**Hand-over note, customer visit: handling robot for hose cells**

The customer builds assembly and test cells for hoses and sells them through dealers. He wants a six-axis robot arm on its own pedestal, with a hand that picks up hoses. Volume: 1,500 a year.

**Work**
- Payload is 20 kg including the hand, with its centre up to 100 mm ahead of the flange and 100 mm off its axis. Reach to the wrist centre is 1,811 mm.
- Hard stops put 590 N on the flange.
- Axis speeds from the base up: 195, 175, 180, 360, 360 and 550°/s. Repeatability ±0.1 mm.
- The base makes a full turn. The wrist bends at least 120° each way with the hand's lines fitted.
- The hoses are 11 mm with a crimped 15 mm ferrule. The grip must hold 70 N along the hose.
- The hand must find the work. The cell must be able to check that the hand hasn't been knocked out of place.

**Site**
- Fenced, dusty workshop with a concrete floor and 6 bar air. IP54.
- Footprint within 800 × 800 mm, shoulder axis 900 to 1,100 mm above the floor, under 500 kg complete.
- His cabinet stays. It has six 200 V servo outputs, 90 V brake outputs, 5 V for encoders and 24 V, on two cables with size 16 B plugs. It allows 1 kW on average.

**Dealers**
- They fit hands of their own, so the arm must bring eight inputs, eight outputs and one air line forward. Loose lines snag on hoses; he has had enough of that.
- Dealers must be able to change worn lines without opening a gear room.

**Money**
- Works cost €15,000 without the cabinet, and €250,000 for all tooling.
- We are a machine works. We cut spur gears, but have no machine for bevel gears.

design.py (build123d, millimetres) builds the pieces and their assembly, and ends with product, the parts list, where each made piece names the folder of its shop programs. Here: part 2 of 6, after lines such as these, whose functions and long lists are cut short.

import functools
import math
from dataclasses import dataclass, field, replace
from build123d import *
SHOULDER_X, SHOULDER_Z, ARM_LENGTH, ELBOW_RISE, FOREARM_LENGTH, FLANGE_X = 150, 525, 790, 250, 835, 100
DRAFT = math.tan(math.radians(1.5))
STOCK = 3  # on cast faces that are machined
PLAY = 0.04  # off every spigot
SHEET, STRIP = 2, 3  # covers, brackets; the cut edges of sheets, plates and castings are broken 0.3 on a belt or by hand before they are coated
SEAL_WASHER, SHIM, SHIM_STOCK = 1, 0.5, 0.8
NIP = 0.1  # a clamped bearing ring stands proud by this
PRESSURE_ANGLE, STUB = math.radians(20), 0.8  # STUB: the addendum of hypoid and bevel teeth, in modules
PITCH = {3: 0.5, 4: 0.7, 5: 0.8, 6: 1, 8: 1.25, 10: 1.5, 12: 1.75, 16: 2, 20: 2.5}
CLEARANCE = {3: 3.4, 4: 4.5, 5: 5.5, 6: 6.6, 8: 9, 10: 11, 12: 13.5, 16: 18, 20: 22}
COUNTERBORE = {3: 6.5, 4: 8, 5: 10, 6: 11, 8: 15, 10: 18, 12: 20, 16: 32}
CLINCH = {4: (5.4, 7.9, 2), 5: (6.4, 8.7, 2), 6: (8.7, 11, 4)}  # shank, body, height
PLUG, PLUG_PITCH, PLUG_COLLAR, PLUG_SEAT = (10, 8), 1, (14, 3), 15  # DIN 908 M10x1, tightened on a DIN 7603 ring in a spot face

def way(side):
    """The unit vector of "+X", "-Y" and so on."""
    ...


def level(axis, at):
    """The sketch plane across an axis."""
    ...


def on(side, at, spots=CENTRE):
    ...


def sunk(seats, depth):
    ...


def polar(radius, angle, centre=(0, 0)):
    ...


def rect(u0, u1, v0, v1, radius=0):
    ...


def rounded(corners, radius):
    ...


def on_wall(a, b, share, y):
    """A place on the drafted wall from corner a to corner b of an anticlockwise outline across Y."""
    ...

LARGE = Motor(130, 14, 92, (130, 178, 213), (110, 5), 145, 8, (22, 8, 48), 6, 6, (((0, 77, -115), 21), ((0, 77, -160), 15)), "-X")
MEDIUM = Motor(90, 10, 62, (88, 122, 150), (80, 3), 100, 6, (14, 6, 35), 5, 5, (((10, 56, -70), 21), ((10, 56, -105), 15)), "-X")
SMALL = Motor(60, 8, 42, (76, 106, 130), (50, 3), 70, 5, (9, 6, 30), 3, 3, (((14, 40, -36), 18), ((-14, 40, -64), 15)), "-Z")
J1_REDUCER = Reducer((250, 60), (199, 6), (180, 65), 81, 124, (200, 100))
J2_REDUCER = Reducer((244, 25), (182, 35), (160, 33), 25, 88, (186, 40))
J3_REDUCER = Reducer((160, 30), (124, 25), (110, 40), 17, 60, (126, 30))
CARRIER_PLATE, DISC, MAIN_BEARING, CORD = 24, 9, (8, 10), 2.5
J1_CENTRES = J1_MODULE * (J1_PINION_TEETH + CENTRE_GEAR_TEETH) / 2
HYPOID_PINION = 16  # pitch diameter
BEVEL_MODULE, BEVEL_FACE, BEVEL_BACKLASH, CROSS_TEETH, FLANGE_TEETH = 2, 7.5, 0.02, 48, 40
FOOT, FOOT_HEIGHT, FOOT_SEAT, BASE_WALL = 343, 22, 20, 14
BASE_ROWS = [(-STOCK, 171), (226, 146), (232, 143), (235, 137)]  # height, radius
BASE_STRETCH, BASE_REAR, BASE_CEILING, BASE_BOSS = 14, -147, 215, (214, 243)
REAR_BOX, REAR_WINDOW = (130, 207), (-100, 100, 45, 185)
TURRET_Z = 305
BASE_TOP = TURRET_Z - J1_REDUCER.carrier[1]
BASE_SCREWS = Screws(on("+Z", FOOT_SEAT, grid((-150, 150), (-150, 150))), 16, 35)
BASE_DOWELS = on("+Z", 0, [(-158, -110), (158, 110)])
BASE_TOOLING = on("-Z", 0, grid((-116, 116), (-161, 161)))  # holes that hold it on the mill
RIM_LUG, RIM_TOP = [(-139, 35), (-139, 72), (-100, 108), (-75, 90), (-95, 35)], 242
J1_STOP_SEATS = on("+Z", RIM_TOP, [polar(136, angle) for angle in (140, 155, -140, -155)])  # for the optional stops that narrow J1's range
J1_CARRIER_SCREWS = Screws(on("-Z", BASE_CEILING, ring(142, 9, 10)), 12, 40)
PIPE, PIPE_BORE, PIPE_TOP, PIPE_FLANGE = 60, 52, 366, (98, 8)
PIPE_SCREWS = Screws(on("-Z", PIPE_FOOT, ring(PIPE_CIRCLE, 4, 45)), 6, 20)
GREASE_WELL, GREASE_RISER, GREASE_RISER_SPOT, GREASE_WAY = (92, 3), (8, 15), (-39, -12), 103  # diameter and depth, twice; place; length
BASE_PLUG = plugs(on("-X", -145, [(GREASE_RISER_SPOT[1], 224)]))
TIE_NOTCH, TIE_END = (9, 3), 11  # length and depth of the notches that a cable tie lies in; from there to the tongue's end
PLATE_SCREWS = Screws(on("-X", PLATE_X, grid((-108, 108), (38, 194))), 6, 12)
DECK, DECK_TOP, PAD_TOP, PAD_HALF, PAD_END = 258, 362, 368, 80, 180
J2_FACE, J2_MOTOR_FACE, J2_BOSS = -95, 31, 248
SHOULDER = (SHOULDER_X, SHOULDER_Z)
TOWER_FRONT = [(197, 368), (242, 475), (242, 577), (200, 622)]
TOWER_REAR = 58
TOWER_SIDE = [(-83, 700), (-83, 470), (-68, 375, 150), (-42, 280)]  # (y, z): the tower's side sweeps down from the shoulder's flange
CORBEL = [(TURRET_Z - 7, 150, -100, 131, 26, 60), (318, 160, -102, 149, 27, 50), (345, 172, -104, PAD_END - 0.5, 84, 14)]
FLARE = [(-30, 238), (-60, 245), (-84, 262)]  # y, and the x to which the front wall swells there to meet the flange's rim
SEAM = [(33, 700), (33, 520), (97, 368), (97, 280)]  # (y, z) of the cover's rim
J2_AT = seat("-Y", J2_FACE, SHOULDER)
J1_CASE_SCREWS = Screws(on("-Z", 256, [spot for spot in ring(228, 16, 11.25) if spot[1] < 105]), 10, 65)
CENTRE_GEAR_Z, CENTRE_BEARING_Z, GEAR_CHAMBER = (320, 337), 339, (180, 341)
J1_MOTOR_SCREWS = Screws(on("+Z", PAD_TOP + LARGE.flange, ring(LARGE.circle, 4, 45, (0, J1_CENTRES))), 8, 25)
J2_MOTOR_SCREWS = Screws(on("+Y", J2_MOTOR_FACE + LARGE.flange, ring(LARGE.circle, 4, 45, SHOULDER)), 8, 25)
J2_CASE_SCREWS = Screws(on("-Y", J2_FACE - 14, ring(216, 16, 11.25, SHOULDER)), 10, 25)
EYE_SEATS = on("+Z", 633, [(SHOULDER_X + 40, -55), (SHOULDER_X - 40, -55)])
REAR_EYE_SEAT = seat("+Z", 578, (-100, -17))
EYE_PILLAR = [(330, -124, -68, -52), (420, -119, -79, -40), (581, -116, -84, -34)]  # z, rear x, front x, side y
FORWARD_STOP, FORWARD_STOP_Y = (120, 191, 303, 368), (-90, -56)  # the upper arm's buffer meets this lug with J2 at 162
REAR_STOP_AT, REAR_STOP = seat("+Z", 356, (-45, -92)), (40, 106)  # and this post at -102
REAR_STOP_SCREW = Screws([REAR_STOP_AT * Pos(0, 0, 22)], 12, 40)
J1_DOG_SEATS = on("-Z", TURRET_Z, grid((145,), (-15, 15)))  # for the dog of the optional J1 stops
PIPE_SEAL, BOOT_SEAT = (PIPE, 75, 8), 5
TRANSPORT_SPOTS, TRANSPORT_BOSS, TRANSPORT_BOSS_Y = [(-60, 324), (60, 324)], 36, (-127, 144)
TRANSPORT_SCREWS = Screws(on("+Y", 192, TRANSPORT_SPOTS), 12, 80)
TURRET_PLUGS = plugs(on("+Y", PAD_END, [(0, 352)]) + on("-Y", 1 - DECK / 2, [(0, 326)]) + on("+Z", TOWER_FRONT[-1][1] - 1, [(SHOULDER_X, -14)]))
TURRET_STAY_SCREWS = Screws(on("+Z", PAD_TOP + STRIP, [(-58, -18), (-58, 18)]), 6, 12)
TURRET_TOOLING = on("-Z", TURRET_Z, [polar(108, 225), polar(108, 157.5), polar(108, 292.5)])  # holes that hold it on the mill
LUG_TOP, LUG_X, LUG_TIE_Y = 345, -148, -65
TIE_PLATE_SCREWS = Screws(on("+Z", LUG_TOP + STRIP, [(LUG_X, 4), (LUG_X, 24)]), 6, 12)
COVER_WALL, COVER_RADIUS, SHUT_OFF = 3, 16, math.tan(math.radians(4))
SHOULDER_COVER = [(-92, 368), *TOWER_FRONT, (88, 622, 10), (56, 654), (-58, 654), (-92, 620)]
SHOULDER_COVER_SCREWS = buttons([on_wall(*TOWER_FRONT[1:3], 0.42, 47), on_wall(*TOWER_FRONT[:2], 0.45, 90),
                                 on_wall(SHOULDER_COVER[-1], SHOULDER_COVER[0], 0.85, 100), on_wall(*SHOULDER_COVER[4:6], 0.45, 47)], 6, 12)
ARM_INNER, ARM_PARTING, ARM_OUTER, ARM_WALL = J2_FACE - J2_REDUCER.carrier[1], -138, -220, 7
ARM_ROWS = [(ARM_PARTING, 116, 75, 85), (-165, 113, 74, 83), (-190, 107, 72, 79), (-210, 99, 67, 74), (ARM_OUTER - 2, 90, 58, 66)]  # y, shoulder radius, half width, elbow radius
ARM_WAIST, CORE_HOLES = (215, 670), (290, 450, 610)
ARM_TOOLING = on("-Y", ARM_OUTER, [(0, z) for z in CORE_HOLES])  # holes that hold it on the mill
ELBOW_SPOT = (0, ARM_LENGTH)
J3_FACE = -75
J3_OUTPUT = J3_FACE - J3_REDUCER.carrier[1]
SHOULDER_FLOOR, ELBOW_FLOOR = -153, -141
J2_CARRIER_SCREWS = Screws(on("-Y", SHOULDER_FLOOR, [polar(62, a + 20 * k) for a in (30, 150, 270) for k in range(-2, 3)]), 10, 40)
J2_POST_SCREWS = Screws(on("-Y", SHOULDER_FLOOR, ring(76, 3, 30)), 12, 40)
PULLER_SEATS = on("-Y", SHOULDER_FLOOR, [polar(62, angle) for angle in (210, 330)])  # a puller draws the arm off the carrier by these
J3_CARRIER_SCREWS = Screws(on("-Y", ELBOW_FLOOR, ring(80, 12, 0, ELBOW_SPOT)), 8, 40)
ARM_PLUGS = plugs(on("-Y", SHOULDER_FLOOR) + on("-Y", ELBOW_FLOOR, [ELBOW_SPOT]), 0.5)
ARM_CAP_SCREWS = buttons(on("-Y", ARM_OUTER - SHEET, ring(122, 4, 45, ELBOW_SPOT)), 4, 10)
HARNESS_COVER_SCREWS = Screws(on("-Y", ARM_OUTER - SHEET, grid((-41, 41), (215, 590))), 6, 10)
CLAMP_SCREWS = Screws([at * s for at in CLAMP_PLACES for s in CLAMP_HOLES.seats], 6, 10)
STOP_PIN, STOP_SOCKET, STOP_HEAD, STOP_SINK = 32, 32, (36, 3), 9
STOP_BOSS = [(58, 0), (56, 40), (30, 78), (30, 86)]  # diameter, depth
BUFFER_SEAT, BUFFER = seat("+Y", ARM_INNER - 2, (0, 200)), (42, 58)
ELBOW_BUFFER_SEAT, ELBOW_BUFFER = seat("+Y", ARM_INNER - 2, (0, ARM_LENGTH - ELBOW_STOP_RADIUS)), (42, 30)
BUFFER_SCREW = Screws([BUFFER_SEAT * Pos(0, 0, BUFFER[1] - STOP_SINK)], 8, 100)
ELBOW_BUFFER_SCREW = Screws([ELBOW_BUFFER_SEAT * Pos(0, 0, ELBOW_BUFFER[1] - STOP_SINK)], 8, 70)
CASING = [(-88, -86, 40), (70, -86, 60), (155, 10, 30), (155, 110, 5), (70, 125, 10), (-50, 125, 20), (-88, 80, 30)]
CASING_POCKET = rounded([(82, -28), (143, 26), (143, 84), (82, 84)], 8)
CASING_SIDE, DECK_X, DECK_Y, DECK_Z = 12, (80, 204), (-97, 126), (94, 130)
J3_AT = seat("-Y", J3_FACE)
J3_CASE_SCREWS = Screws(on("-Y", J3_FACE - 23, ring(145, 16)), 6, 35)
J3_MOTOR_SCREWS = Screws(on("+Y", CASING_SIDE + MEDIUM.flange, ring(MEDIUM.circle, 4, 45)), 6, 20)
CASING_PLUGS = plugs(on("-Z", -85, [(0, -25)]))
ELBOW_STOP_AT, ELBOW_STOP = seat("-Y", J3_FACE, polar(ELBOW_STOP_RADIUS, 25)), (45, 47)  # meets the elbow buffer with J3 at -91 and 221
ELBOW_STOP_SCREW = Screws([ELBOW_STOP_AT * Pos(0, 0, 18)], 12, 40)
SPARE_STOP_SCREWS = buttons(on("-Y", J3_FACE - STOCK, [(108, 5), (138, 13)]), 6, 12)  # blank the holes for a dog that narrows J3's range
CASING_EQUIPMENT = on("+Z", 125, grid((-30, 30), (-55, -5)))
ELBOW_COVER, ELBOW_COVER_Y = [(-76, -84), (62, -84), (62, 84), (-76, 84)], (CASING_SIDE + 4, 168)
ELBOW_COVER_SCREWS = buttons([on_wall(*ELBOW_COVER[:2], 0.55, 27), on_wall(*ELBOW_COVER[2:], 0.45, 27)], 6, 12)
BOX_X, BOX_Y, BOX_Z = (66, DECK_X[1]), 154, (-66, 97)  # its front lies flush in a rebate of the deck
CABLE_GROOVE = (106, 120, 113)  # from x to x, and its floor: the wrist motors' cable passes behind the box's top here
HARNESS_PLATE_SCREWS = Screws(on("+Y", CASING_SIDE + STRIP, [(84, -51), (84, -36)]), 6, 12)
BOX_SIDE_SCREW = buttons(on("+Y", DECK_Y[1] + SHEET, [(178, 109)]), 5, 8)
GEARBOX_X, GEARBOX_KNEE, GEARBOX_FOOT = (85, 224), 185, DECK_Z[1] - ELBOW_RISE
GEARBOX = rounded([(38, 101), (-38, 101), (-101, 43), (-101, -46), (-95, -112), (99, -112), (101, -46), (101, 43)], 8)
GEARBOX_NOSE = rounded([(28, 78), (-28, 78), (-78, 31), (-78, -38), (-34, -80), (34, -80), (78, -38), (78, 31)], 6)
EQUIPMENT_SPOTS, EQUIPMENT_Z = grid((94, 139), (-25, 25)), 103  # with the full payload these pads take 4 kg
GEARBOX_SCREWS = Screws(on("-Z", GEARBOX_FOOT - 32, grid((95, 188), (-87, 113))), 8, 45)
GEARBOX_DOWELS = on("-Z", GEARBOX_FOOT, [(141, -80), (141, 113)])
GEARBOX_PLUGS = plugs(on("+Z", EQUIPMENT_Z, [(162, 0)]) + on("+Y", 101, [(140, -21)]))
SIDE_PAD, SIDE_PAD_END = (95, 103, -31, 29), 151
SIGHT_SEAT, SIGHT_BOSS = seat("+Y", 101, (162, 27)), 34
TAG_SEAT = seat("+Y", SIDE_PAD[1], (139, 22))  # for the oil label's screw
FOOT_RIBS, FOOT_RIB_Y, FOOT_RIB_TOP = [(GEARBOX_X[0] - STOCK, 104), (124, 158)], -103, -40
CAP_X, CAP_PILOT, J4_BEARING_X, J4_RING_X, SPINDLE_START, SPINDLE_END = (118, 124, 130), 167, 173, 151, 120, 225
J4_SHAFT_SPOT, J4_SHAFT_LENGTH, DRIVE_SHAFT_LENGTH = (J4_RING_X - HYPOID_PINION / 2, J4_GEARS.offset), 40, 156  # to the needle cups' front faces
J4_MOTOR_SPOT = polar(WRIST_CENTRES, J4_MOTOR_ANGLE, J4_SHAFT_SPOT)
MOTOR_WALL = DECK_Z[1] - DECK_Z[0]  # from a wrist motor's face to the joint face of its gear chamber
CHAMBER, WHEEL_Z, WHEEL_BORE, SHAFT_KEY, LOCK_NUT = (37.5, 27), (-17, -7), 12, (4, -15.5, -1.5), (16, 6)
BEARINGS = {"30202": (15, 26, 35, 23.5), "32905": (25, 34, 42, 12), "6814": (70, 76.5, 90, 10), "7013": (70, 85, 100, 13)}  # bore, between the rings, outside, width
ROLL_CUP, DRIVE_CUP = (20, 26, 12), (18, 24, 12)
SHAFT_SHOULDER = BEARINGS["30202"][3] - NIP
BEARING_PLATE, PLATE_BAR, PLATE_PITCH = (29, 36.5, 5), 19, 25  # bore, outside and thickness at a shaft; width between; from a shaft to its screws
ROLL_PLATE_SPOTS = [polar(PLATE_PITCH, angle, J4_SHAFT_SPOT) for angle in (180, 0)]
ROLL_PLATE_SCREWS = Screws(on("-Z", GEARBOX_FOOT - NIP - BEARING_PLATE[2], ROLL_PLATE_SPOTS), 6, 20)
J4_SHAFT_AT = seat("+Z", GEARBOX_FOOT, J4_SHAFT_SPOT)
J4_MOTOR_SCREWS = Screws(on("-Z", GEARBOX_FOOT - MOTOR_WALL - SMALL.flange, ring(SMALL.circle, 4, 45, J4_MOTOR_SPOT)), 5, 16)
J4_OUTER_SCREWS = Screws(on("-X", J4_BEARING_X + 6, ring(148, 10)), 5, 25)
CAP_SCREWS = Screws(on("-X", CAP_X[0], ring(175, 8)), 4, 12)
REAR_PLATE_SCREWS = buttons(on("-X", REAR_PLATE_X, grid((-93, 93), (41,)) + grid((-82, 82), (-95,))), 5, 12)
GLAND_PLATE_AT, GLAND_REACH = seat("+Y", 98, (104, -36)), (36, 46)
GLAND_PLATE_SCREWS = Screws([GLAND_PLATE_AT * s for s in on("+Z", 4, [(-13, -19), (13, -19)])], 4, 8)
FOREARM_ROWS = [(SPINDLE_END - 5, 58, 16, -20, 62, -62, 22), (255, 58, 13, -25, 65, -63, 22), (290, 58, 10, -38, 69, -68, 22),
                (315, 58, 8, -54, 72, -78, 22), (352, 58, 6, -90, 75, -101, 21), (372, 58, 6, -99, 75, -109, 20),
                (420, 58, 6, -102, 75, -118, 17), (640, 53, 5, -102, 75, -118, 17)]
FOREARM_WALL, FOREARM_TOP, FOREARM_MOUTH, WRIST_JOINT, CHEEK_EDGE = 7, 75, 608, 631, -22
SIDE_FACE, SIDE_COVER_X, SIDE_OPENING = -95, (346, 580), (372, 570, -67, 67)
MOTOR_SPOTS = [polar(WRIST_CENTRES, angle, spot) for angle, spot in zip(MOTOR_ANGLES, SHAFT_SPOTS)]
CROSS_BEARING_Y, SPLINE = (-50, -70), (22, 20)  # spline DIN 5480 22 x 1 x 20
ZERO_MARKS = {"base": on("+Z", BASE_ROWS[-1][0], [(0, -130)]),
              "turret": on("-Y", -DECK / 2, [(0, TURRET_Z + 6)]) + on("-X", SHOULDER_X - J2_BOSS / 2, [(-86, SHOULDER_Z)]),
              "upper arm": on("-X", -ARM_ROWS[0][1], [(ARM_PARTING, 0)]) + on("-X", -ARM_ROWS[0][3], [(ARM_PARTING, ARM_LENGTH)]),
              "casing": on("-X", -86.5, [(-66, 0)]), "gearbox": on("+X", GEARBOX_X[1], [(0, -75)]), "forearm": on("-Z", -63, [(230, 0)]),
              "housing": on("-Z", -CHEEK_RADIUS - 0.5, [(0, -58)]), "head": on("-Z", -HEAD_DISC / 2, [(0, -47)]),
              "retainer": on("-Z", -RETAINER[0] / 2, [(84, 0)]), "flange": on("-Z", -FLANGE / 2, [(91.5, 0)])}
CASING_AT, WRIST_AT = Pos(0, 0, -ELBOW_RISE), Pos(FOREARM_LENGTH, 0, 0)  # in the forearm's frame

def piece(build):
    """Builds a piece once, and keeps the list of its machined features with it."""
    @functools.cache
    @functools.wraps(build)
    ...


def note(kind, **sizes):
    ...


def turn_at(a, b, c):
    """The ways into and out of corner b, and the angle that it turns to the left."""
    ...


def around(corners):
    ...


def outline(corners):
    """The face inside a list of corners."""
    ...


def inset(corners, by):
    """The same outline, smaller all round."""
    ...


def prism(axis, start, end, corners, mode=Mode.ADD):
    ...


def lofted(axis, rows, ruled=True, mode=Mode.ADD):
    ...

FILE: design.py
def drafted(axis, parting, ends, corners, mode=Mode.ADD):
    """An outline on the parting, drawn out with draft to one or two ends."""
    lofted(axis, [(at, inset(corners, DRAFT * abs(at - parting))) for at in sorted({parting, *ends})], mode=mode)


def spun(profile, places=(Location(),), mode=Mode.ADD):
    """Revolves a profile of (diameter, z) about the z of each place."""
    points = [(d / 2, z) for (d, z), before in zip(profile, profile[-1:] + profile[:-1]) if (d, z) != before]
    solid = Solid.revolve(Plane.XZ * outline(points), 360, Axis.Z)
    add([place * solid for place in places], mode=mode)


def rod(d, z0, z1, places=(Location(),), mode=Mode.ADD):
    spun([(0, z0), (d, z0), (d, z1), (0, z1)], places, mode)


def tube(bore_d, d, z0, z1, places=(Location(),), mode=Mode.ADD):
    spun([(bore_d, z0), (d, z0), (d, z1), (bore_d, z1)], places, mode)


def boss(places, d, height, mode=Mode.ADD):
    """A cast round with draft."""
    spun([(0, 0), (d, 0), (d - 2 * DRAFT * height, height), (0, height)], places, mode)


def turned(axis, start, outside, inside=(), lead=0.5):
    """A turned body from steps of (diameter, end); a third number is the length of a cone that leads to the step. Every outer corner has a lead-in chamfer."""
    def steps(rows):
        starts = [start, *(row[1] for row in rows)]
        return [(d / 2, z) for (d, end, *cone), begin in zip(rows, starts) for z in (begin + sum(cone), end)]

    skin = steps(outside)
    corners = skin + steps(inside or [(0, outside[-1][1])])[::-1]
    sides = [], []
    for k, (a, b, c) in enumerate(around(corners)):
        into, out, angle = turn_at(a, b, c)
        size = min(lead, math.dist(a, b) / 3, math.dist(b, c) / 3)
        points = [Vector(b) - into * size, Vector(b) + out * size] if angle > 0 and b[0] else [Vector(b)]
        sides[k >= len(skin)].extend((round(2 * p.X, 3), round(p.Y, 3)) for p in points)
    spun(sides[0] + sides[1], on("+" + axis, 0))
    note("turn", axis=axis, outside=sides[0], inside=sides[1][::-1])


def recess(axis, line):
    """A shallow cut of the lathe tool along (diameter, place), after the finishing pass."""
    over = max(d for d, _ in line) + 1
    spun([*line, (over, line[-1][1]), (over, line[0][1])], on("+" + axis, 0), Mode.SUBTRACT)
    note("recess", line=line)


def block(axis, start, end, corners):
    """A prism that is milled all round."""
    prism(axis, start, end, corners)
    note("block", axis=axis, span=(start, end), corners=corners)


def face(side, at, zone, stock=8):
    """Mills the zone (u0, u1, v0, v1) flat; the cutter runs out along u."""
    prism(side[1], at, at + float(side[0] + "1") * stock, rect(*zone), Mode.SUBTRACT)
    note("face", seats=on(side, at), axis=side[1], at=at, zone=zone, stock=stock)


def pocket(side, floor, corners, depth):
    prism(side[1], floor, floor + float(side[0] + "1") * depth, corners, Mode.SUBTRACT)
    note("pocket", seats=on(side, floor), axis=side[1], at=floor, corners=corners, depth=depth)


def bore(seats, d, depth, fit=False):
    """A flat-bottomed bore; a fit is H7: reamed up to 25, else bored with a lead-in."""
    mouth = [(d + 1, 0), (d, -0.5)] if fit and d > 25 else [(d, 0)]
    floor = [(d - 0.25, -depth), (d - 0.25, -depth - 0.7), (0, -depth - 0.7)] if fit and d <= 25 else [(0, -depth)]
    spun([(0, 0), *mouth, (d, -depth), *floor], seats, Mode.SUBTRACT)
    note("bore", seats=seats, d=d, depth=depth, fit=fit)


def drill(seats, d, depth, ream=False, point=140):
    """A drilled hole with its point."""
    spun([(0, 0), (d, 0), (d, -depth), (0, -depth - d / 2 / math.tan(math.radians(point / 2)))], seats, Mode.SUBTRACT)
    note("ream" if ream else "drill", seats=seats, d=d, depth=depth)


def tap(seats, size, depth, drilled=None, pitch=None):
    """A thread, plain at its major diameter, and the tap drill's hole beyond it."""
    pitch = pitch or PITCH[size]
    core = round(size - pitch + 0.01, 1)
    drilled = drilled or depth + 2 * pitch
    tip = drilled + core / 2 * math.tan(math.radians(20))
    spun([(0, 0), (size, 0), (size, -depth), (core, -depth), (core, -drilled), (0, -tip)], seats, Mode.SUBTRACT)
    note("tap", seats=seats, d=core, size=size, pitch=pitch, depth=drilled, thread=depth)


def tap_through(seats, size, wall, pitch=None):
    pitch = pitch or PITCH[size]
    rod(size, -wall, 0, seats, Mode.SUBTRACT)
    note("tap", seats=seats, d=round(size - pitch + 0.01, 1), size=size, pitch=pitch, depth=wall + 4 * pitch, thread=wall, through=True)


def flipped(seats):
    return [s * Rot(180, 0, 0) for s in seats]


def hole_and_slot(side, at, dowels, d, depth):
    """Takes the two dowels of another piece: a reamed hole, and a milled slot that points at it."""
    hole, slot = (level(side[1], at).to_local_coords(s.position) for s in dowels)
    along = (slot - hole).normalized()
    u, v = (d + abs(along.X)) / 2, (d + abs(along.Y)) / 2
    drill(on(side, at, [(hole.X, hole.Y)]), d, depth, ream=True)
    pocket(side, at - float(side[0] + "1") * depth, rect(slot.X - u, slot.X + u, slot.Y - v, slot.Y + v, d / 2 - 0.5), depth)


def dowel_slots(seats, d, depth):
    """Slots in a bought gear, as wide as their dowels and 1 longer along the x of each seat."""
    with BuildSketch(*seats, mode=Mode.PRIVATE) as slots:
        SlotOverall(d + 1, d)
    extrude(slots.sketch, amount=-depth, mode=Mode.SUBTRACT)


def clearance(screws, depth, sink=0, start=0):
    """Clearance holes from start to depth under the heads, which lie in counterbores of depth sink."""
    if sink:
        bore(sunk(screws.seats, -sink), COUNTERBORE[screws.size], sink)
    rod(CLEARANCE[screws.size], -depth, -start, screws.seats, Mode.SUBTRACT)
    note("drill", seats=sunk(screws.seats, start), d=CLEARANCE[screws.size], depth=depth - start + 0.3)


def threads(screws, grip, wall=None):
    """The tapped holes that begin grip under the heads: blind, or through a wall."""
    if wall:
        tap_through(sunk(screws.seats, grip), screws.size, wall)
    else:
        tap(sunk(screws.seats, grip), screws.size, screws.length - grip + math.ceil(1.5 * PITCH[screws.size]))


def ports(screws, depth, through=False):
    """Ways for grease or oil, spot-faced and tapped for their plugs; depth counts from the spot face."""
    floors, reach = sunk(screws.seats, SEAL_WASHER), PLUG_COLLAR[1] + SEAL_WASHER + 2
    bore(sunk(floors, -reach), PLUG_SEAT, reach)
    if through:
        tap_through(floors, screws.size, depth, PLUG_PITCH)
    else:
        tap(floors, screws.size, screws.length + 1, depth, PLUG_PITCH)


def strip(axis, start, end, line, thickness):
    """Bent sheet: line is one of its faces, the metal lies to its left, and inside radii equal the thickness."""
    near, far = [], []
    for k, b in enumerate(line):
        a = line[k - 1] if k else tuple(2 * p - q for p, q in zip(b, line[1]))
        c = line[k + 1] if k + 1 < len(line) else tuple(2 * p - q for p, q in zip(b, a))
        into, out, angle = turn_at(a, b, c)
        middle = (into + out) * (thickness / (1 + math.cos(angle)))
        radii = (0, 0) if abs(angle) < 1e-6 else (2 * thickness, thickness) if angle > 0 else (thickness, 2 * thickness)
        near.append((*b, radii[0]))
        far.append((b[0] - middle.Y, b[1] + middle.X, radii[1]))
    prism(axis, start, end, near + far[::-1])


def tooth_gap(module, count, backlash):
    """The gap between two involute teeth, on +x."""
    pitch_r = module * count / 2
    base_r, root_r, tip_r = pitch_r * math.cos(PRESSURE_ANGLE), pitch_r - 1.25 * module, pitch_r + 1.1 * module

    def flank(r, hand):
        roll = math.acos(min(base_r / r, 1))
        half = (math.pi * module / 2 - backlash) / (2 * pitch_r) + math.tan(PRESSURE_ANGLE) - PRESSURE_ANGLE - math.tan(roll) + roll
        return polar(r, hand * (180 / count - math.degrees(half)))

    foot_r = max(base_r, root_r + 0.2 * module)
    with BuildSketch(mode=Mode.PRIVATE) as gap:
        with BuildLine():
            for hand in (-1, 1):
                ThreePointArc(flank(foot_r, hand), flank(pitch_r, hand), flank(tip_r, hand))
            Polyline(flank(foot_r, -1), flank(root_r, -1), flank(root_r, 1), flank(foot_r, 1))
            Line(flank(tip_r, -1), flank(tip_r, 1))
        make_face()
    return gap.sketch.face()


def teeth(module, count, z0, z1):
    """Cuts spur teeth into the blank; a tooth stands on +x."""
    backlash = 0.06 * module
    gap = tooth_gap(module, count, backlash)
    extrude([Pos(0, 0, z0) * Rot(0, 0, (k + 0.5) * 360 / count) * gap for k in range(count)], amount=z1 - z0, dir=(0, 0, 1), mode=Mode.SUBTRACT)
    note("teeth", module=module, count=count, span=(z0, z1), backlash=backlash)


def bevel_rim(count, mate):
    """A bevel gear's rim as (diameter, z) from its cone's apex: back cone, tip cone and front cone."""
    pitch, out = Vector(count, mate) * BEVEL_MODULE / 2, Vector(mate, -count).normalized() * BEVEL_MODULE
    toe = 1 - BEVEL_FACE / pitch.length
    return [(2 * p.X, p.Y) for p in ((pitch + out * height) * share for height, share in ((-2, 1), (STUB, 1), (STUB, toe), (-1.5, toe)))]


def bevel_teeth(count, mate, place):
    """Cuts straight bevel teeth, which run toward the apex at place; a gap lies on its +x."""
    pitch, out = Vector(count, 0, mate) * BEVEL_MODULE / 2, Vector(mate, 0, -count).normalized()
    virtual = count * math.hypot(count, mate) / mate
    centre = pitch - out * virtual * BEVEL_MODULE / 2
    gap = Solid.make_loft([(Plane(centre * share, out, pitch) * tooth_gap(BEVEL_MODULE * share, virtual, BEVEL_BACKLASH / 2 * share)).outer_wire()
                           for share in (0.99 - BEVEL_FACE / pitch.length, 1.01)], ruled=True)
    add([place * Rot(0, 0, k * 360 / count) * gap for k in range(count)], mode=Mode.SUBTRACT)


def rack_gap(module, backlash=0):
    """The gap of a stub rack, as (along, up) from its middle on the pitch line."""
    right = [(math.pi * module / 4 + backlash / 2 + h * math.tan(PRESSURE_ANGLE), h) for h in (-module, 1.4 * module)]
    return right + [(-w, h) for w, h in right[::-1]]


def ring_teeth(gears, place):
    """Cuts a hypoid ring's gaps as a face-mill cutter does: each is an arc through three points of the involute that the pinion asks for."""
    inner, outer = (d / 2 for d in gears.band)
    middle, base_r = (inner + outer) / 2, gears.module * gears.teeth / 2 * math.cos(gears.module / HYPOID_PINION)

    def on_gap(r):
        lag, mean = (math.tan(roll) - roll for roll in (math.acos(base_r / r), math.acos(base_r / middle)))
        return Vector(polar(r, math.degrees(math.atan2(gears.offset, gears.mesh) + mean - lag)))

    arc = Edge.make_three_point_arc(on_gap(inner + 0.7), on_gap(middle), on_gap(outer - 0.7))
    start, end = (on_gap(r) - arc.arc_center for r in (outer + 2, inner - 2))
    section = Plane(arc.arc_center, start, start.cross(way("+Z"))) * outline([(arc.radius + w, h) for w, h in rack_gap(gears.module, 0.07 * gears.module)])
    gap = Solid.revolve(section, start.get_angle(end), Axis(arc.arc_center, start.cross(end)))
    add([place * Rot(0, 0, k * 360 / gears.teeth) * gap for k in range(gears.teeth)], mode=Mode.SUBTRACT)


def pinion_tooth(gears, ring_z):
    """Cuts the groove of a hypoid pinion whose ring's axis crosses at ring_z; in the middle of the mesh the tooth stands on +x."""
    lead, r = math.pi * gears.module, HYPOID_PINION / 2
    section = Plane.XZ * outline([(r + h, w) for w, h in rack_gap(gears.module)])
    one_turn = Solid.sweep(section, Wire(Edge.make_helix(lead, lead, r, lefthand=True)), is_frenet=True)
    start, end = gears.thread
    for k in range(math.ceil((end - start) / lead + 0.5)):
        add(Pos(0, 0, ring_z + start + k * lead) * Rot(0, 0, 180 + 360 * (gears.mesh - start) / lead) * one_turn, mode=Mode.SUBTRACT)


def spline_outline(root, tip):
    """The cross shaft's spline with straight 30 degree flanks"""
    d, count = SPLINE
    pitch_r = d / 2 - 0.55

    def half(r):
        return 90 / count - math.degrees((r - pitch_r) * math.tan(math.radians(30)) / pitch_r)

    return [polar(r, k * 360 / count + hand * half(r)) for k in range(count) for r, hand in ((root / 2, -1), (tip / 2, -1), (tip / 2, 1), (root / 2, 1))]


def keyway(shaft_d, key, z0, z1):
    """A DIN 6885 keyway in a hub, toward +x."""
    top = shaft_d / 2 + 0.45 * key
    prism("Z", z0, z1, rect(0, top, -key / 2, key / 2), Mode.SUBTRACT)
    note("keyway", width=key, top=top, span=(z0, z1))


def key_outline(key, z0, z1):
    return rect(-key / 2, key / 2, z0, z1, key / 2 - 0.01)


def gear_chamber(side, at, shaft_spots, motor_spots):
    """Room for a wrist axis's spur pair, with the motor's pilot bore and its seat, back-faced through that bore."""
    bore(on(side, at, motor_spots), SMALL.spigot[0], MOTOR_WALL + 4, fit=True)
    bore(on(side, at, shaft_spots), *CHAMBER)
    seats, half = sunk(on(side, at, motor_spots), MOTOR_WALL), SMALL.square / 2 + 1.5
    extrude([s * outline(rect(-half, half, -half, half, 18)) for s in seats], amount=4, dir=-way(side), mode=Mode.SUBTRACT)
    note("back face", seats=seats, half=half, radius=18, width=4)


def plate_bar(spots, grown=0):
    """The outline of a bearing plate's bar, from its first screw to its last."""
    (u0, v0), (u1, v1), r = spots[0], spots[-1], PLATE_BAR / 2 + grown
    return rect(u0 - r, u1 + r, v0 - r, v1 + r, r - 0.5)


def shaft_seats(seats, length, cup, reach):
    """Seats of a pinion's thrust bearings and needle cup, and the way for its head."""
    _, d, width = cup
    floor = SHAFT_SHOULDER + SHIM
    bore(seats, BEARINGS["30202"][2], floor, fit=True)
    start, tight = floor, 0.05
    if cup is DRIVE_CUP:
        start, tight = length - width - 1, 0.03
        drill(sunk(seats, floor), d + 1, start - floor)
    bore(sunk(seats, start), d - tight, length - start, fit=True)
    bore(sunk(seats, length), d - 3, reach)


def zero_marks(name):
    drill(sunk(ZERO_MARKS[name], -0.5), 2, 1.5)


def tie_notches(place, width):
    """Notches that keep a cable tie on a tongue, which runs along the y of place."""
    length, depth = TIE_NOTCH
    notch = outline(rect(width / 2 - depth, width / 2 + 3, -length / 2, length / 2, 1.5))
    extrude([place * Rot(0, 0, angle) * notch for angle in (0, 180)], amount=STRIP + 1, both=True, mode=Mode.SUBTRACT)


def nut_holes(screws, grip, thickness):
    """Drilled holes in a sheet that begins grip under the heads, for clinch nuts on its far face."""
    seats, d = sunk(screws.seats, grip), CLINCH[screws.size][0]
    rod(d, -thickness, 0, seats, Mode.SUBTRACT)
    note("drill", seats=seats, d=d, depth=thickness + 0.3, nut=screws.size, wall=thickness)


def hood_body(corners, rim, crown, bevels, wall):
    """The rounded body of a moulded cover, or the room in it; bevels: (wall number, size) toward the crown."""
    shrink = COVER_RADIUS
    with BuildPart(mode=Mode.PRIVATE) as body:
        lofted("Y", [(y, inset(corners, shrink + DRAFT * y)) for y in (rim - 10, crown - shrink)])
        for k, size in bevels:
            edge = Plane(on_wall(corners[k], corners[(k + 1) % len(corners)], 0.5, crown - size))
            normal = (edge.z_dir + Vector(0, 1, 0)).normalized()
            split(bisect_by=Plane(edge.origin - normal * shrink, z_dir=normal), keep=Keep.BOTTOM)
        offset(amount=shrink - wall, kind=Kind.ARC)
    return body.part


def forearm_section(row, wall=0):
    """The forearm's eight-sided section; its two flats are crowned for draft."""
    _, left, top_left, top_right, top, right, flat = row
    upper = [(left, 22, 12), (top_left, top, 10), (top_right, top, 4), (right, flat, 12)]
    corners = [(left + 0.6, 0), *upper, (right - 0.6, 0), *((y, -z, r) for y, z, r in upper[::-1])]
    return inset(corners, wall)


# ================================================================ castings: the body as cast, its cored room, and the machined piece
def base_cone(rows, mode=Mode.ADD):
    lofted("Z", [(z, rect(-r, r + BASE_STRETCH, -r, r, r - 0.5)) for z, r in rows], mode=mode)


@functools.cache
def base_body():
    half = FOOT / 2
    with BuildPart() as body:
        base_cone(BASE_ROWS)
        drafted("Z", -STOCK, [REAR_BOX[1]], rect(-200, -40, -REAR_BOX[0] - 4, REAR_BOX[0] + 4, 8))
        drafted("Z", -STOCK, [BASE_BOSS[1]], rect(BASE_REAR - 8, half - 1, -200, 200), Mode.INTERSECT)
        for x0, x1 in ((-half, -45), (57, half)):  # feet
            drafted("Z", -STOCK, [FOOT_HEIGHT], rect(x0, x1, -half, half, 20))
        boss(on("+Z", BASE_ROWS[2][0]), BASE_BOSS[0], BASE_BOSS[1] + STOCK - BASE_ROWS[2][0])
        for hand in (-1, 1):
            drafted("Z", REAR_BOX[1] - 2, [RIM_TOP], rounded([(x, hand * y) for x, y in RIM_LUG], 6))
    return body.part


@functools.cache
def base_room():
    (z0, r0), (z1, r1) = BASE_ROWS[:2]
    top = BASE_CEILING - STOCK
    with BuildPart() as room:
        base_cone([(z0 - 10, r0 - BASE_WALL), (top - 12, r1 - BASE_WALL + 3), (top - 3, r1 - BASE_WALL - 2), (top, r1 - BASE_WALL - 10)])
        drafted("Z", z0 - 10, [top + 1], rect(BASE_REAR + 10, FOOT / 2 - BASE_WALL, -200, 200), Mode.INTERSECT)
        prism("X", BASE_REAR - 20, -60, rect(*REAR_WINDOW, 12))
    return room.part


@piece
def make_base():
    well_floor = BASE_TOP - GREASE_WELL[1]
    with BuildPart() as base:
        add(base_body())
        add(base_room(), mode=Mode.SUBTRACT)
        face("-Z", 0, (-175, 175, -175, 175), STOCK + 1)
        bore(on("-Z", BASE_CEILING - STOCK - 1), 180, STOCK + 1)
        face("+Z", BASE_BOSS[1], (-110, 110, -110, 110), STOCK + 1)
        bore(on("+Z", BASE_BOSS[1]), J1_REDUCER.carrier[0], BASE_BOSS[1] - BASE_TOP, fit=True)
        bore(on("+Z", BASE_TOP), *GREASE_WELL)
        bore(on("+Z", well_floor), PIPE, well_floor - BASE_CEILING + 1, fit=True)
        drill(on("+Z", well_floor, [GREASE_RISER_SPOT]), *GREASE_RISER)
        face("-X", BASE_REAR, (-140, 140, FOOT_HEIGHT + 2, 236), 9)
        bore(sunk(BASE_SCREWS.seats, -4), COUNTERBORE[16], 4)
        drill(flipped(sunk(BASE_SCREWS.seats, FOOT_SEAT)), CLEARANCE[16], FOOT_HEIGHT + 1)
        drill(BASE_TOOLING, 8, FOOT_HEIGHT + 1)
        drill(flipped(BASE_DOWELS), 10, 14, ream=True)
        tap(J1_STOP_SEATS, 10, 16)
        zero_marks("base")
        clearance(J1_CARRIER_SCREWS, BASE_BOSS[1] - BASE_CEILING + STOCK)
        bore(on("-Z", BASE_CEILING), PIPE + 4, CORD + 0.8)  # for the pipe's O-ring
        threads(PIPE_SCREWS, PIPE_FLANGE[1])
        threads(PLATE_SCREWS, STRIP)
        ports(BASE_PLUG, GREASE_WAY)
    return base.part


@functools.cache
def turret_body():
    low = TURRET_Z - 5.5
    (x0, z0), (x1, z1) = TOWER_FRONT[:2]
    tower = [(TOWER_REAR, low, 0), (x0 - (z0 - low) * (x1 - x0) / (z1 - z0), low, 0), *rounded(TOWER_FRONT[1:], COVER_RADIUS), (100, 622, 16), (TOWER_REAR, 577, 16)]
    with BuildPart() as cheek:  # the front wall runs on to the cover's rim
        drafted("Y", 0, [-90, 100], tower)
        prism("X", 0, 300, [(y - 1, z) for y, z in SEAM] + TOWER_SIDE[::-1], Mode.INTERSECT)
        drafted("Y", 110, [J2_MOTOR_FACE + 1], [(0, 362), (184, 362, 8), (228, 462, 8), (228, 560), (0, 560)], Mode.SUBTRACT)
    plans = [(z, [(rear - 3, 0), (front + 3, 0), (front, 96, 14), (half, end, r), (-half, end, r), (rear, end - 62, 40)]) for z, front, rear, end, half, r in CORBEL]
    with BuildPart() as corbel:
        lofted("Z", plans, ruled=False)
        prism("Z", plans[-1][0], PAD_TOP + 1, plans[-1][1])
        drafted("Y", 0, [PAD_END], rect(-140, 200, low + 0.2, PAD_TOP), Mode.INTERSECT)
    with BuildPart() as swell:
        lofted("Y", [(y, [(180, z0), (x0 - 4, z0), (x, z1), (226, z1 + 20)]) for y, x in FLARE], ruled=False)
        prism("X", 0, 300, [(0, 700), (0, 280), *TOWER_SIDE[::-1]], Mode.INTERSECT)
    with BuildPart() as lugs:  # the cover's screws go into these
        for corners, end in ((rect(222, 250, 504, 532, 4), 58), (rect(192, 240, 402, 434, 4), 101), (rect(-100, -70, 336, 422, 4), 112), (rect(136, 164, 598, 630, 4), 58)):
            drafted("Y", 0, [-8, end], corners)
        inner = inset(SHOULDER_COVER, COVER_WALL)
        drafted("Y", 0, [-10, 120], [(inner[0][0], 300), (inner[1][0], 300), *inner[1:]], Mode.INTERSECT)
    with BuildPart() as body:
        revolve(Plane.XZ * outline([(0, low - 5), (DECK / 2, low - 5), (DECK / 2, 342, 20), (DECK / 2 - 22, DECK_TOP + 5), (0, DECK_TOP + 5)]), Axis.Z)
        drafted("Y", 0, [-135, 135], rect(-140, 140, low, DECK_TOP), Mode.INTERSECT)
        add(cheek.part)
        add(corbel.part)
        drafted("Y", 0, [-80, PAD_END], [(-PAD_HALF, 348), (PAD_HALF, 348), (PAD_HALF, PAD_TOP + 7, 10), (-PAD_HALF, PAD_TOP + 7, 10)])  # the J1 motor's pad
        drafted("Y", 0, [-14, 40], [(-166, low), (-100, low), (-100, LUG_TOP + STOCK), (-166, LUG_TOP + STOCK, 5)])
        lofted("Y", [*((y, rect(*FORWARD_STOP, 8)) for y in FORWARD_STOP_Y), (-36, rect(100, 168, *FORWARD_STOP[2:], 8))])
        lofted("Z", [(z, [(x0, 0), (x0 + 1, y, 12), (x1 - 1, y, 12), (x1, 0)]) for z, x0, x1, y in EYE_PILLAR], ruled=False)
        for side, y in zip(("-Y", "+Y"), TRANSPORT_BOSS_Y):
            boss(on(side, 0, TRANSPORT_SPOTS), TRANSPORT_BOSS, abs(y))
        add(lugs.part)
        drafted("Y", 0, [J2_MOTOR_FACE + STOCK], rect(SHOULDER_X - 66, SHOULDER_X + 66, SHOULDER_Z - 66, SHOULDER_Z + 66, 12))
        spun([(0, -J2_FACE + STOCK), (J2_BOSS - 1, -J2_FACE + STOCK), (J2_BOSS, 78), (226, 66), (176, 28), (0, 28)], on("-Y", 0, [SHOULDER]))
        for eye in EYE_SEATS:
            x, y, z = eye.position
            drafted("Z", z - 40, [z + 1], rect(x - 15, x + 15, y - 15, y + 15, 5))
        flare = body.edges().filter_by_position(Axis.X, 210, 245).filter_by_position(Axis.Y, -58, -35).filter_by_position(Axis.Z, 455, 610)
        fillet(flare, 8)  # the shoulder's flange blends into the front wall
        add(swell.part)
    return body.part


@functools.cache
def turret_room():
    with BuildPart() as room:
        spun([(0, 110), (176, 110), (176, 62), (156, 62), (140, 10), (120, -4), (100, -4), (100, -45), (0, -45)], on("-Y", 0, [SHOULDER]))
        rod(GEAR_CHAMBER[0] - 2 * STOCK, TURRET_Z - 20, GEAR_CHAMBER[1] - STOCK)
        drafted("Y", 84, [-48], rounded([(84, 350), (172, 350), (206, 436), (84, 436)], 14))
    return room.part


@piece
def make_turret():
    with BuildPart() as turret:
        add(turret_body())
        add(turret_room(), mode=Mode.SUBTRACT)
        face("-Z", TURRET_Z, (-170, 200, -132, 184))
        bore(on("-Z", TURRET_Z), J1_REDUCER.spigot[0], J1_REDUCER.spigot[1] + 1, fit=True)
        bore(on("-Z", TURRET_Z + 7), GEAR_CHAMBER[0], GEAR_CHAMBER[1] - TURRET_Z - 7)
        bore(on("-Z", GEAR_CHAMBER[1]), 89.98, CENTRE_BEARING_Z + 10 - GEAR_CHAMBER[1], fit=True)  # N7, for the 6814 bearing
        bore(on("-Z", CENTRE_BEARING_Z + 10), 83, 2)
        pocket("+Z", PAD_TOP, rect(-69, 69, 44, 192, 10), 9)
        pocket("+Z", PAD_TOP, rect(-70, 42, -42, 62, 10), 9)
        pocket("+Z", LUG_TOP, rect(-180, -133, -26, 52, 10), 5)
        bore(on("+Z", PAD_TOP), PIPE_SEAL[1], BOOT_SEAT + PIPE_SEAL[2], fit=True)
        bore(on("+Z", PAD_TOP - BOOT_SEAT - PIPE_SEAL[2]), 66, 7)
        bore(on("+Z", PAD_TOP, [(0, J1_CENTRES)]), LARGE.spigot[0], 7, fit=True)
        bore(on("+Z", PAD_TOP - 7, [(0, J1_CENTRES)]), 62, PAD_TOP - 7 - 318)
        bore(on("+Z", 318, [(0, J1_CENTRES)]), 34, 9)  # for the pinion's washer and screw
        face("-Y", J2_FACE, (20, 280, 396, 654), STOCK + 1)
        bore([J2_AT], J2_REDUCER.spigot[0], J2_REDUCER.spigot[1] + 1, fit=True)
        pocket("+Y", J2_MOTOR_FACE, rect(SHOULDER_X - 68, SHOULDER_X + 68, SHOULDER_Z - 68, SHOULDER_Z + 68, 12), STOCK + 1)
        bore(on("+Y", J2_MOTOR_FACE, [SHOULDER]), LARGE.spigot[0], 7, fit=True)
        threads(J1_CASE_SCREWS, 49)
        threads(J2_CASE_SCREWS, 14)
        for screws in (J1_MOTOR_SCREWS, J2_MOTOR_SCREWS):
            threads(screws, LARGE.flange)
        for screws in (TURRET_STAY_SCREWS, TIE_PLATE_SCREWS):
            threads(screws, STRIP)
        bore(sunk(TRANSPORT_SCREWS.seats, 30), 20, 20)
        threads(TRANSPORT_SCREWS, 50)
        tap(sunk(SHOULDER_COVER_SCREWS.seats, COVER_WALL - 0.5), 6, 11, 12.6)
        bore(sunk(EYE_SEATS, -14), 26, 14)
        face("+Z", REAR_EYE_SEAT.position.Z, (*EYE_PILLAR[-1][1:3], EYE_PILLAR[-1][3] - 10, 10), STOCK + 1)
        tap(EYE_SEATS, 10, 20.5, 23)
        tap([REAR_EYE_SEAT], 12, 24.5, 28)
        bore(sunk([REAR_STOP_AT], -20), REAR_STOP[0] + 1, 20)
        threads(REAR_STOP_SCREW, 22)
        tap(J1_DOG_SEATS, 10, 16)
        tap(on("-Y", TRANSPORT_BOSS_Y[0], TRANSPORT_SPOTS), 12, 12)
        zero_marks("turret")
        ports(TURRET_PLUGS, 38)
        drill(TURRET_TOOLING, 8, 70)
    return turret.part


def arm_outline(shoulder, half, elbow):
    right = [(shoulder, -shoulder, shoulder - 0.5), (shoulder, 20, shoulder), (half, ARM_WAIST[0], 300), (half, ARM_WAIST[1], 300),
             (elbow, ARM_LENGTH - 30, 200), (elbow, ARM_LENGTH + elbow, elbow - 0.5)]
    return right + [(-x, z, r) for x, z, r in right[::-1]]

@functools.cache
def upper_arm_body():
    widest = arm_outline(*ARM_ROWS[0][1:])
    with BuildPart() as body:
        lofted("Y", [(y, arm_outline(*sizes)) for y, *sizes in ARM_ROWS], ruled=False)
        lofted("Y", [(ARM_PARTING, widest), (ARM_INNER - 4, inset(widest, 1)), (ARM_INNER, inset(widest, 5))])
        boss(on("+Y", ARM_INNER - 2), 200, 7 + STOCK)
        boss(on("+Y", ARM_INNER - 2, [ELBOW_SPOT]), 150, J3_OUTPUT - ARM_INNER + 6 + STOCK)
        boss(on("+Y", ARM_OUTER - 4), 164, SHOULDER_FLOOR - STOCK - ARM_OUTER + 4, Mode.SUBTRACT)
        boss(on("+Y", ARM_OUTER - 4, [ELBOW_SPOT]), 110, ELBOW_FLOOR - STOCK - ARM_OUTER + 4, Mode.SUBTRACT)
    return body.part


@functools.cache
def upper_arm_room():
    def section(half):
        inner, outer = ARM_INNER - ARM_WALL, ARM_OUTER + ARM_WALL
        return [(-half, inner, 10), (-half + 3, -190, 30), (-half + 10, outer, 8), (half - 10, outer, 8), (half - 3, -190, 30), (half, inner, 10)]

    with BuildPart() as room:
        lofted("Z", [(95, section(88)), (ARM_WAIST[0], section(68)), (ARM_LENGTH - 68, section(68))])
        spun([(0, 0), *STOP_BOSS, (0, STOP_BOSS[-1][1])], flipped([BUFFER_SEAT, ELBOW_BUFFER_SEAT]), Mode.SUBTRACT)
        boss(on("+Y", ARM_PARTING - 4, [(0, z) for z in CORE_HOLES]), 46, 24)
    return room.part


@piece
def make_upper_arm():
    with BuildPart() as arm:
        add(upper_arm_body())
        add(upper_arm_room(), mode=Mode.SUBTRACT)
        face("+Y", ARM_INNER + 5, (-105, 105, -105, 105), STOCK + 1)
        face("+Y", J3_OUTPUT + 4, (-80, 80, ARM_LENGTH - 80, ARM_LENGTH + 80), STOCK + 1)
        bore(on("+Y", ARM_INNER + 5), J2_REDUCER.carrier[0], 5, fit=True)
        bore(on("+Y", J3_OUTPUT + 4, [ELBOW_SPOT]), J3_REDUCER.carrier[0], 4, fit=True)
        bore(sunk([BUFFER_SEAT, ELBOW_BUFFER_SEAT], -3), 46, 3)
        bore([BUFFER_SEAT, ELBOW_BUFFER_SEAT], STOP_PIN, STOP_SOCKET, fit=True)
        for screw, (_, height) in ((BUFFER_SCREW, BUFFER), (ELBOW_BUFFER_SCREW, ELBOW_BUFFER)):
            threads(screw, STOP_SOCKET + height - STOP_SINK)
        zero_marks("upper arm")
        face("-Y", ARM_OUTER, (-100, 100, -100, ARM_LENGTH + 75), STOCK)
        bore(on("-Y", SHOULDER_FLOOR - 4), 148, 4)
        bore(on("-Y", ELBOW_FLOOR - 4, [ELBOW_SPOT]), 98, 4)
        for screws in (J2_CARRIER_SCREWS, J2_POST_SCREWS, J3_CARRIER_SCREWS):
            clearance(screws, 27)
        ports(ARM_PLUGS, 27)
        tap(PULLER_SEATS, 12, 14)
        drill(ARM_TOOLING, 8, ARM_WALL + 1)
        threads(ARM_CAP_SCREWS, SHEET)
        threads(HARNESS_COVER_SCREWS, SHEET, ARM_WALL)
        threads(CLAMP_SCREWS, STRIP, ARM_WALL)
    return arm.part


@functools.cache
def elbow_casing_body():
    with BuildPart() as body:
        drafted("Y", 0, [J3_FACE - STOCK, CASING_SIDE + 2], CASING)
        drafted("Y", 0, DECK_Y, rect(DECK_X[0] - 2, DECK_X[1] + 5, DECK_Z[0] - 4.5, DECK_Z[1] + 5, 6))
        inner = ELBOW_COVER[2][1] - COVER_WALL
        for z0, z1 in ((-inner, 18 - inner), (inner - 18, inner)):  # lugs for the cover
            drafted("Y", 0, [37], rect(-14, 14, z0, z1, 3))
        drafted("Y", J3_FACE - STOCK - 1, [0], [(-56, 88, 6), (66, 88, 6), (66, 113, 6), (-40, 113, 6)], Mode.SUBTRACT)
        x0, x1, floor = CABLE_GROOVE
        prism("Z", DECK_Z[0] - 6, DECK_Z[1] + 6, [(x0 - 1, DECK_Y[1] + 1), (x0, floor, 5), (x1, floor, 5), (x1 + 1, DECK_Y[1] + 1)], Mode.SUBTRACT)
    return body.part


@functools.cache
def elbow_casing_room():
    with BuildPart() as room:
        spun([(0, 90), (118, 90), (118, 40), (130, 34), (130, 20), (110, 10), (72, 10), (72, -25), (0, -25)], on("-Y", 0))
        drafted("Y", CASING_SIDE + 3, [J3_FACE + 8], CASING_POCKET)
        boss(flipped([ELBOW_STOP_AT]), 40, 34, Mode.SUBTRACT)
    return room.part


@piece
def make_elbow_casing():
    with BuildPart() as casing:
        add(elbow_casing_body())
        add(elbow_casing_room(), mode=Mode.SUBTRACT)
        bore(sunk([J3_AT], -4), J3_REDUCER.flange[0] + 4, 4)
        bore([J3_AT], J3_REDUCER.spigot[0], J3_REDUCER.spigot[1] + 1, fit=True)
        pocket("+Y", CASING_SIDE, [(-52, -52, 10), (60, -52), (60, -90, 10), (170, -90, 10), (170, 89, 10), (60, 89, 10), (60, 52), (-52, 52, 10)], 3)
        bore(on("+Y", CASING_SIDE), MEDIUM.spigot[0], 5, fit=True)
        face("+Z", DECK_Z[1], (DECK_X[0] - 5, DECK_X[1] + 8, DECK_Y[0] - 2, DECK_Y[1] + 2), 6)
        face("+X", DECK_X[1], (DECK_Y[0] - 2, DECK_Y[1] + 2, DECK_Z[0] - 6, DECK_Z[1] + 8), 6)
        face("+X", DECK_X[1] - SHEET, (DECK_Y[0] - 2, DECK_Y[1] + 2, BOX_Z[1] - 31.5, BOX_Z[1] + 0.5), SHEET)
        x, y = J4_MOTOR_SPOT
        pocket("-Z", DECK_Z[0], rect(x - 34, x + 34, y - 33, y + 33, 10), 5)
        bore(on("+Z", DECK_Z[1], [J4_MOTOR_SPOT]), SMALL.spigot[0], MOTOR_WALL + 4, fit=True)
        bore(on("+Z", DECK_Z[1], [J4_SHAFT_SPOT]), *CHAMBER)
        pocket("+Z", DECK_Z[1] - 12, plate_bar(ROLL_PLATE_SPOTS, 0.5), 12)
        bore(sunk([ELBOW_STOP_AT], -4), ELBOW_STOP[0] + 0.2, 4)
        threads(ELBOW_STOP_SCREW, 18)
        threads(SPARE_STOP_SCREWS, 0)
        tap(CASING_EQUIPMENT, 6, 8)
        zero_marks("casing")
        tap(sunk(J4_MOTOR_SCREWS.within(CASING_AT).seats, SMALL.flange), J4_MOTOR_SCREWS.size, 12)
        clearance(GEARBOX_SCREWS.within(CASING_AT), 38, sink=8)
        hole_and_slot("+Z", DECK_Z[1], GEARBOX_DOWELS, 6, 10)
        threads(J3_CASE_SCREWS, 23)
        threads(J3_MOTOR_SCREWS, MEDIUM.flange)
        threads(HARNESS_PLATE_SCREWS, STRIP)
        threads(BOX_SIDE_SCREW, SHEET)
        threads(ELBOW_COVER_SCREWS, COVER_WALL - 0.5)
        ports(CASING_PLUGS, 22)
    return casing.part


@functools.cache
def gearbox_body():
    rear = GEARBOX_X[0] - STOCK
    with BuildPart() as body:
        lofted("X", [(rear, GEARBOX), (GEARBOX_KNEE, inset(GEARBOX, 2)), (GEARBOX_X[1] + 2, GEARBOX_NOSE)])
        drafted("X", rear, [DECK_X[1]], rect(*DECK_Y, GEARBOX_FOOT - 5, GEARBOX_FOOT + 26, 5))
        for y in (-25, 25):  # equipment pads
            drafted("Z", 95, [EQUIPMENT_Z + 2], rect(rear + 1, 149, y - 8, y + 8, 7))
        boss(sunk(GEARBOX_PLUGS.seats[:1], 9), 26, 11)
        drafted("X", rear, [SIDE_PAD_END], rect(*SIDE_PAD, 3))
        boss(sunk([SIGHT_SEAT], 10), SIGHT_BOSS, 13)
        for span in FOOT_RIBS:
            drafted("Y", -90, [FOOT_RIB_Y], rect(*span, GEARBOX_FOOT - 4, FOOT_RIB_TOP, 4))
    return body.part


@functools.cache
def gearbox_room():
    with BuildPart() as room:
        spun([(0, 70), (178, 70), (178, CAP_X[1] - STOCK), (160, CAP_X[1] - STOCK), (159, 192), (129, 192), (129, 240), (0, 240)], on("+X", 0))
    return room.part


@piece
def make_gearbox():
    with BuildPart() as gearbox:
        add(gearbox_body())
        add(gearbox_room(), mode=Mode.SUBTRACT)
        face("-X", GEARBOX_X[0], (-105, 130, -128, 110), STOCK + 1)
        bore(on("-X", GEARBOX_X[0]), 184, CAP_X[1] - GEARBOX_X[0])
        bore(on("-X", CAP_X[1]), CAP_PILOT, J4_BEARING_X - CAP_X[1])
        bore(on("-X", J4_BEARING_X), 165 + PLAY, 22, fit=True)  # the screwed outer ring slides in
        face("+X", GEARBOX_X[1], (-90, 90, -90, 90), STOCK)
        bore(on("+X", GEARBOX_X[1]), 140, 12, fit=True)
        bore(on("+X", GEARBOX_X[1] - 12), 135, 21)
        face("-Z", GEARBOX_FOOT, (78, 208, FOOT_RIB_Y - 3, 130), 6)
        shaft_seats(flipped([J4_SHAFT_AT]), J4_SHAFT_LENGTH, ROLL_CUP, 22)
        face("+Z", EQUIPMENT_Z, (80, 180, -38, 38), STOCK)
        tap(on("+Z", EQUIPMENT_Z, EQUIPMENT_SPOTS), 6, 7)
        pocket("+Y", 98, rect(76, 126, -64, -8, 10), 6)
        bore([GLAND_PLATE_AT], 22, 24)
        bore(sunk([SIGHT_SEAT], -4), 28, 4)
        tap([SIGHT_SEAT], 16, 12, 29)
        tap([TAG_SEAT], 4, 8)
        drill(GEARBOX_DOWELS, 6, 10, ream=True)
        threads(GEARBOX_SCREWS, 32)
        threads(ROLL_PLATE_SCREWS, BEARING_PLATE[2] + NIP)
        zero_marks("gearbox")
        threads(J4_OUTER_SCREWS, 16)
        threads(CAP_SCREWS, CAP_X[1] - CAP_X[0])
        threads(REAR_PLATE_SCREWS, STRIP)
        threads(GLAND_PLATE_SCREWS, 4)
        ports(GEARBOX_PLUGS, 19)
    return gearbox.part


@functools.cache
def forearm_body():
    plan = [(SPINDLE_END - 4, -130), (WRIST_JOINT + 4, -130), (WRIST_JOINT + 4, CHEEK_EDGE), (FOREARM_MOUTH + 3, 2, 10),
            (FOREARM_MOUTH + 3, 70), (SPINDLE_END - 4, 70)]
    with BuildPart() as body:
        lofted("X", [(row[0], forearm_section(row)) for row in FOREARM_ROWS])
        drafted("Z", 0, [-80, 80], plan, Mode.INTERSECT)
    return body.part


@functools.cache
def forearm_room():
    end, pad = WRIST_JOINT - MOTOR_WALL + 1, SMALL.square / 2
    with BuildPart() as room:
        lofted("X", [(min(row[0], end), forearm_section(row, FOREARM_WALL)) for row in FOREARM_ROWS[1:]])
        for y, z in MOTOR_SPOTS:
            prism("X", end - STOCK, end + 1, rect(y - pad, y + pad, z - pad, z + pad, 18), Mode.SUBTRACT)
        prism("Y", -130, SIDE_FACE + 14, rect(348, SIDE_OPENING[0], -80, 80), Mode.SUBTRACT)
        prism("X", SIDE_COVER_X[1] - 2, end + 1, rect(-130, -99, -12, 12, 3), Mode.SUBTRACT)  # under the ridge screw
        rod(62, SPINDLE_END - 20, FOREARM_ROWS[2][0], on("+X", 0))
        rod(48, end - 10, WRIST_JOINT + 15, on("+X", 0))
        prism("Y", -130, -80, rect(*SIDE_OPENING, 14))
    return room.part
